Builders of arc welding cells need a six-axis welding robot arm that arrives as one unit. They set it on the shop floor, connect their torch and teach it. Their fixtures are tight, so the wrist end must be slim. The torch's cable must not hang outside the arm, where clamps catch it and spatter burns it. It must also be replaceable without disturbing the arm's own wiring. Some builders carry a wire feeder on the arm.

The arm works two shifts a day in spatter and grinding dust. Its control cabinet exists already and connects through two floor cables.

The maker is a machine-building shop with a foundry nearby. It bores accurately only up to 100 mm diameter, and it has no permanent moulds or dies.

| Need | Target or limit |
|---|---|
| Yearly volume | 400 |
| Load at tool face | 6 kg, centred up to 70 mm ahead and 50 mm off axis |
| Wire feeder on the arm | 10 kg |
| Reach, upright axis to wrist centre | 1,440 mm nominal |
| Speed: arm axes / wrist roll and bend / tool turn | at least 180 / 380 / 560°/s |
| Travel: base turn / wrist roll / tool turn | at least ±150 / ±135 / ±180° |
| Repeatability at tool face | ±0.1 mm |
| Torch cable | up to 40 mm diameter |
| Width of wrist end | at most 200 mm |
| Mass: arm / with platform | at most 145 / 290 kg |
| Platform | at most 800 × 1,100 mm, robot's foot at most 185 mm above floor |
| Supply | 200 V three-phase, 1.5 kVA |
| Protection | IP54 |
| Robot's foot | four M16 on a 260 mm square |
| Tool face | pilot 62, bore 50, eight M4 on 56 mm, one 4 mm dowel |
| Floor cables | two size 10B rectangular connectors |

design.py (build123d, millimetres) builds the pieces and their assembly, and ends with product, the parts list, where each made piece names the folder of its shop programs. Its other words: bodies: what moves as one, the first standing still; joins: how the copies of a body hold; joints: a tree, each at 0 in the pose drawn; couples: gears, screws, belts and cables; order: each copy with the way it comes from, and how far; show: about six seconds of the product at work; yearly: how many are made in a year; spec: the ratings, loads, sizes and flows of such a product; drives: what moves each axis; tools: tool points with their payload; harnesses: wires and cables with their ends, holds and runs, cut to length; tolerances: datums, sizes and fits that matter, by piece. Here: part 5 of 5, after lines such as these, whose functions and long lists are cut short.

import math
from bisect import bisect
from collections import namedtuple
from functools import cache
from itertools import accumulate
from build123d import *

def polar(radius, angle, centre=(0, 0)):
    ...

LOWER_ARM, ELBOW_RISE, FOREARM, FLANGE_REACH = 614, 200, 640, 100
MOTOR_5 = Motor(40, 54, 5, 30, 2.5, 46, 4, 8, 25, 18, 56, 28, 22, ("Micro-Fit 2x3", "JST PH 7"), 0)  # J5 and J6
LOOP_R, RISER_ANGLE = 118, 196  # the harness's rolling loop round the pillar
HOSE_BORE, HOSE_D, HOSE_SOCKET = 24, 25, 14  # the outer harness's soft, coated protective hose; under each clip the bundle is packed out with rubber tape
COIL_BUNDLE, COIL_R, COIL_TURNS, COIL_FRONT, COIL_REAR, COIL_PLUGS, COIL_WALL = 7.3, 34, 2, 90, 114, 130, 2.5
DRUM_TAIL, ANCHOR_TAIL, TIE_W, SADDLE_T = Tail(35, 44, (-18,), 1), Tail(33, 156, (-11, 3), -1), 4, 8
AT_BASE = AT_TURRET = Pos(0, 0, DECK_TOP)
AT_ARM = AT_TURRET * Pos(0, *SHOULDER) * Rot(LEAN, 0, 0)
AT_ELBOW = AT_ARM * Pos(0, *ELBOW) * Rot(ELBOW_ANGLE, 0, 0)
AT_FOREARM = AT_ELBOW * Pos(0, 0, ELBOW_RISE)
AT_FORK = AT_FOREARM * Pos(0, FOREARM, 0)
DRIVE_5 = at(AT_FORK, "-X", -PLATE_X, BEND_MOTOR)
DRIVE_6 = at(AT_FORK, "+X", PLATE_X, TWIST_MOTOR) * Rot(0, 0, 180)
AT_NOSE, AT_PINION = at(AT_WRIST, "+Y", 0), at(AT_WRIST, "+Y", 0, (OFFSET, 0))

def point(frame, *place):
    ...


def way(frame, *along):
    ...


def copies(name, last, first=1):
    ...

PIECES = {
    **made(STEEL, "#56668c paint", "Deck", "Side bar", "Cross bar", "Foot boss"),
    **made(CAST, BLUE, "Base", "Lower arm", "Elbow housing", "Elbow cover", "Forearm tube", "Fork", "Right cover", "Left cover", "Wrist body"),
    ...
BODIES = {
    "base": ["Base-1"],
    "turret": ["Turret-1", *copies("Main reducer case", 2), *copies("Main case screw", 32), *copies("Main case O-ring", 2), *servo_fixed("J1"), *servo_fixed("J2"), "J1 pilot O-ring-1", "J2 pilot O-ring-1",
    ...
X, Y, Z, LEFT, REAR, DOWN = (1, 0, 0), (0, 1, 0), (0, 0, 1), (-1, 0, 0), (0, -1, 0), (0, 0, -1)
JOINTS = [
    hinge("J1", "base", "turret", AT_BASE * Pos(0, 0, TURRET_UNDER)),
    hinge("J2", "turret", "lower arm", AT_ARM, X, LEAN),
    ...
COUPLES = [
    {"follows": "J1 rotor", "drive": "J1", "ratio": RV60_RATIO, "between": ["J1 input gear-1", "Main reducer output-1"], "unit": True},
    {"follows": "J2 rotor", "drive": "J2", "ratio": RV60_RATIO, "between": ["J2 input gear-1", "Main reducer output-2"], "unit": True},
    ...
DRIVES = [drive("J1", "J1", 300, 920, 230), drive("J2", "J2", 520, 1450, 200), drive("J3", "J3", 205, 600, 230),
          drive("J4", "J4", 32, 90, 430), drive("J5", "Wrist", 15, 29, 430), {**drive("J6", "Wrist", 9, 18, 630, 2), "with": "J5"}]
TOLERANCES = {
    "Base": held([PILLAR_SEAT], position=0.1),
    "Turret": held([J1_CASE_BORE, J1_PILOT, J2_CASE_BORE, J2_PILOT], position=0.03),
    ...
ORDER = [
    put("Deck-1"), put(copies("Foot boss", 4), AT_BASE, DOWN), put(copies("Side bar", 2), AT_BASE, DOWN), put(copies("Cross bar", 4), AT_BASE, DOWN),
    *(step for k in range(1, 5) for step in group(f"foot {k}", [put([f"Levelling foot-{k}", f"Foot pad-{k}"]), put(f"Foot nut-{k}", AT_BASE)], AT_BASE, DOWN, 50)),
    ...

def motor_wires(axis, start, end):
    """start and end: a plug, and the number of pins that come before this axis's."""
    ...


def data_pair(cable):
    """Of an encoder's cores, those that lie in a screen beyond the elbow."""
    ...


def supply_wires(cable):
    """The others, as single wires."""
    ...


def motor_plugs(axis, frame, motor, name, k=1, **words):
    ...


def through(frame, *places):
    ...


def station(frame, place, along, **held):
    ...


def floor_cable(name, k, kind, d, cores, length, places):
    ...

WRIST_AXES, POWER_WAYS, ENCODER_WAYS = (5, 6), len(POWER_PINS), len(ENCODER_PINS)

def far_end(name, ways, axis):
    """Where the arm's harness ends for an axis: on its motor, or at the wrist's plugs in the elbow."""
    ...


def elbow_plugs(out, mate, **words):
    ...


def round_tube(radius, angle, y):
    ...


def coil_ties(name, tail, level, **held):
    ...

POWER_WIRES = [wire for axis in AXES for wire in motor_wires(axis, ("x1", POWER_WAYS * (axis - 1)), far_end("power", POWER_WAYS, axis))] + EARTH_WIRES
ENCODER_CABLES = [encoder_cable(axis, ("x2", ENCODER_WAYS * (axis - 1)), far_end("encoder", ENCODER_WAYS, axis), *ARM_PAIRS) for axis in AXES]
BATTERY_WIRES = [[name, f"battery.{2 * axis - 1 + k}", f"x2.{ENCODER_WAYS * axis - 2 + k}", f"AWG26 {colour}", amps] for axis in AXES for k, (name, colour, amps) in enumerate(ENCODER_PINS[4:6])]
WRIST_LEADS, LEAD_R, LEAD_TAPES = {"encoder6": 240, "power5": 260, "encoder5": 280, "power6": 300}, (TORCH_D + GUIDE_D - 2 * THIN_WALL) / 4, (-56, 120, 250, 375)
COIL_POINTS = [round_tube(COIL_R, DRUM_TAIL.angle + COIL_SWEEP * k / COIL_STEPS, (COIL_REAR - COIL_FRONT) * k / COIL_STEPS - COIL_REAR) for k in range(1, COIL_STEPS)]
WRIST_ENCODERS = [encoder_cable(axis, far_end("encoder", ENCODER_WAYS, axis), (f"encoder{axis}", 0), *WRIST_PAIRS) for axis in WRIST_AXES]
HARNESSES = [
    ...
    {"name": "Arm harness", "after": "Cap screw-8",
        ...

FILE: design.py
     "runs": [
         {"via": ["x1", 115, *through(AT_BASE, (42, -178, 66)), "splice", 90, "box"], "cover": "ties"}, {"via": ["x2", 140, *through(AT_BASE, (-48, -165, 64)), "box"], "cover": "ties"},
         ["battery", 160, *through(AT_BASE, (-15, -170, 90), (-45, -175, 90)), "x2"], ["earth1", 95, *through(AT_BASE, (-25, -118, 34)), "box"],
         {"via": ["box", 100, "clip1", 725, *through(AT_BASE, *((*polar(LOOP_R - 2, a), z) for a, z in ((170, 28), (134, 27), (92, 27), (62, 38), (41, 80), (41, 135), (62, 175), (92, 184), (124, 184)))), "clip2",
                  137, *through(AT_TURRET, (-116, 2, 206)), "riser"], "cover": "sleeve"}, {"via": ["riser", 64, "clip3"], "cover": "shrink"},
         {"via": ["clip3", 150, *through(AT_TURRET, (-122, -25, 410), (-105, -60, 428)), "power1"], "cover": "sleeve"}, ["clip3", 180, *through(AT_TURRET, (-118, -25, 440)), "encoder1"],
         {"via": ["clip3", 143, *through(AT_TURRET, (-112, -22, 425)), "power2"], "cover": "sleeve"}, ["clip3", 150, *through(AT_TURRET, (-140, -8, 425)), "encoder2"],
         {"via": ["clip3", 270, *through(AT_TURRET, (-130, -30, 388), (-148, -66, 380), (-144, -92, 330), (-110, -108, 300)), "saddle1"], "cover": "sleeve"},
         {"via": ["saddle1", 137, "saddle2", 109, "saddle3", 485, *through(AT_TURRET, (164, 45, 300), (182, 135, 345), (178, 168, 430)), "saddle4"], "cover": f"sleeve {HOSE_BORE}"},
         {"via": ["saddle4", 428, *through(AT_ARM, (142, 13, 210), (138, 15, 307), (142, 12, 410)), "saddle5"], "cover": "sleeve"},
         {"via": ["saddle5", 410, *through(AT_ELBOW, (156, 8, 20), (180, -15, 130), (166, -38, 222)), "fitting"], "cover": f"sleeve {HOSE_BORE}"}, ["fitting", 20, "block"],
         ["saddle4", 106, *through(AT_ARM, (120, 14, 145)), "earth2"],
         {"via": ["block", 84, "head", 77, "gland", 105, *through(AT_ELBOW, (-128, -44, 228)), "side", 90, "power3"], "cover": "sleeve"}, ["side", 105, "encoder3"],
         {"via": ["head", 116, *through(AT_ELBOW, (-44, -46, 234), (-53, -48, 195)), "wall"], "cover": "ties"},
         ["wall", 66, *through(AT_ELBOW, (-50, -100, 161)), "power4"], ["wall", 103, *through(AT_ELBOW, (-52, -120, 164)), "encoder4"],
         {"via": ["block", 106, *through(AT_ELBOW, (42, -48, 236), (42, -62, 206)), "elbow tie"], "cover": "ties"},
         ["elbow tie", 135, *through(AT_ELBOW, (44, -70, 135), (37, -100, 108)), "power"], ["elbow tie", 148, *through(AT_ELBOW, (51, -68, 135), (48, -98, 113)), "encoder"]],
     "wires": POWER_WIRES + BATTERY_WIRES,
     "cables": ENCODER_CABLES},

    {"name": "Wrist harness", "after": "Coil anchor-1",
     "ends": {**elbow_plugs(Z, "Arm harness", after="Drum screw-2"),
              **motor_plugs(5, DRIVE_5, MOTOR_5, "Wrist", fitted_in_place=True, after="Wrist plate screw-4"), **motor_plugs(6, DRIVE_6, MOTOR_5, "Wrist", 2, fitted_in_place=True, after="Wrist plate screw-8")},
     "holds": {**coil_ties("drum", DRUM_TAIL, COIL_REAR, tie="Coil drum-1", after="Drum screw-2"), **coil_ties("tube", ANCHOR_TAIL, COIL_FRONT, tie="Coil anchor-1"),
               **{f"{lead} tape{k}": station(AT_FOREARM, round_tube(LEAD_R, angle, y), Y, by="tape", on="Torch tube-1", row=way(AT_FOREARM, *round_tube(1, angle + 90, 0)))
                  for lead, angle in WRIST_LEADS.items() for k, y in enumerate(LEAD_TAPES)}},
     "runs": [
         ["power", 72, "drum tie1"], ["encoder", 72, "drum tie1"],
         {"via": ["drum tie1", 500, *through(AT_FOREARM, *COIL_POINTS), "tube tie1", ANCHOR_TAIL.ties[1] - ANCHOR_TAIL.ties[0], "tube tie2"], "cover": "braid"},
         *(["tube tie2", round(62 + 0.48 * (angle - min(WRIST_LEADS.values()))), *through(AT_FOREARM, round_tube(32, 203, -85), round_tube(28, angle - 12, -73)), f"{lead} tape0"] for lead, angle in WRIST_LEADS.items()),
         *({"via": [f"{lead} tape0", *(step for k in (1, 2, 3) for step in (LEAD_TAPES[k] - LEAD_TAPES[k - 1], f"{lead} tape{k}"))], "cover": "bonded"} for lead in WRIST_LEADS),
         ["encoder6 tape3", 95, *through(AT_FORK, (-30, -218, -14)), "encoder6"], ["power5 tape3", 140, *through(AT_FORK, (-14, -205, -27), (-34, -168, -14)), "power5"],
         ["encoder5 tape3", 145, *through(AT_FORK, (14, -205, -27), (34, -168, -12)), "encoder5"], ["power6 tape3", 90, *through(AT_FORK, (30, -218, -16)), "power6"]],
     "wires": [wire for axis in WRIST_AXES for wire in motor_wires(axis, far_end("power", POWER_WAYS, axis), (f"power{axis}", 0))]
     + [wire for cable in WRIST_ENCODERS for wire in supply_wires(cable)],
     "cables": [data_pair(cable) for cable in WRIST_ENCODERS]},
    # Both floor cables have an overall screen, clamped in the hood's gland. They are drawn only as far as the platform's side
    floor_cable("Power cable", 1, "31x0.5 screened cable", 17, [[name, start[3:], start[3:], size.split()[-1] + (" 2.5 mm2" if name == "PE" else " 1.5 mm2" * (amps > 2)), amps] for name, start, _, size, amps in POWER_WIRES if "x1" in start],
                1025, [(52, -450, 200), (60, -525, 150), (95, -540, 50), (226, -540, 9), (396, -512, 9), (835, -495, 9)]),
    floor_cable("Encoder cable", 2, "15x2x0.25 screened cable", 16, [[name, pin, pin, colour, amps] for cable in ENCODER_CABLES for name, pin, _, colour, amps in cable["cores"] if "BAT" not in name],
                1115, [(-52, -450, 202), (-42, -535, 150), (10, -560, 45), (130, -562, 8), (226, -560, 8), (396, -532, 8), (835, -515, 8)]),
]

product = {
    "name": "Six-axis arc welding robot arm, 1440 mm, 6 kg, on a platform",
    "yearly": 400,
    "pieces": PIECES,
    "bodies": BODIES,
    "joins": [  # seals, grommet, stop sleeve, spring pin and clinched parts are drawn as they sit, without their oversize
        *([name, "Deck-1", "weld"] for name in copies("Side bar", 2) + copies("Cross bar", 4) + copies("Foot boss", 4)),  # MAG fillet welds
        *([name, "Deck-1", "press"] for name in ["Dowel-1", "Diamond pin-1"]),
        *([name, "Battery lid-1", "press"] for name in copies("Standoff", 4)), *([f"Clinch nut-{k}", f"Harness bracket-{k}", "press"] for k in (1, 2, 3)),
        ["Dust seal-1", "Base-1", "press"], ["Grommet-1", "Turret-1", "press"], ["Stop pin-1", "Turret-1", "press"], ["Stop sleeve-1", "Stop pin-1", "press"], ["Port bush-1", "Elbow cover-1", "press"],
        ["Guide tube-1", "Roll hub-1", "glue"], ["Guide bush-1", "Guide tube-1", "press"], ["Coil anchor-1", "Torch tube-1", "glue"], ["Torch tube-1", "Bay cap-1", "clamp"],
        *([name, "Coil drum-1", "press"] for name in copies("Drum spacer", 2)),
        ["Riser water block-1", "Grommet-1", "press"], ["Elbow water block-1", "Harness gland-1", "press"], ["Branch water block-1", "Cable gland-1", "press"],
        *([name, "Forearm tube-1", "press"] for name in copies("Forearm dowel", 2)), ["Cheek dowel-1", "Bend hub-1", "press"],
        ["Bevel pinion-1", "Twist shaft-1", "glue"],  # the flat drives it, and the teeth press it on its bearing; retaining compound takes up the play
        ["Ring gear-1", "Tool flange-1", "press"],  # shrunk on at 150 C, where it has 0.044 of play
        ["Sealing cap-1", "Wrist body-1", "press"], ["Rear lip seal-1", "Wrist body-1", "press"], ["Front lip seal-1", "Nose cap-1", "press"], ["Support bearing inner-1", "Wrist body-1", "press"],
        ["Roll bearing inner-1", "Roll hub-1", "press"],
        *([name, "Pinion shaft-1", "press"] for name in [*copies("Pinion bearing inner", 2), "Spring pin-1"]),
    ],
    "joints": JOINTS,
    "couples": COUPLES,
    "drives": DRIVES,
    "tools": [{"on": "Tool flange-1", "at": point(AT_NOSE, 0, 0, FLANGE_REACH), "payload_kg": 6}],
    "harnesses": HARNESSES,
    "tolerances": TOLERANCES,
    "order": ORDER,
    "show": [{"move": {"J1": 35, "J2": -48, "J3": 26, "J4": -40, "J5": 10, "J6": -110}, "seconds": 1.4},
             {"move": {"J1": 30, "J2": -68, "J3": 22, "J4": -30, "J5": 30, "J6": -110}, "seconds": 0.7},
             {"move": {"J1": 0, "J2": -58, "J3": 6, "J4": 0, "J5": 34, "J6": 0}, "seconds": 1.2, "steady": True},
             {"move": {"J1": -30, "J2": -68, "J3": 22, "J4": 30, "J5": 30, "J6": 110}, "seconds": 1.2, "steady": True},
             {"move": {"J1": -50, "J2": -30, "J3": 45, "J4": 90, "J5": 115, "J6": 110}, "seconds": 1},
             {"move": {"J1": 0, "J2": 0, "J3": 0, "J4": 0, "J5": 0, "J6": 0}, "seconds": 1.2}],
    "spec": {"grams": 262000, "volts": 200, "watts": 1500, "ip": 54},  # the arm's 130 kg, and an estimate of 132 kg for the platform
}
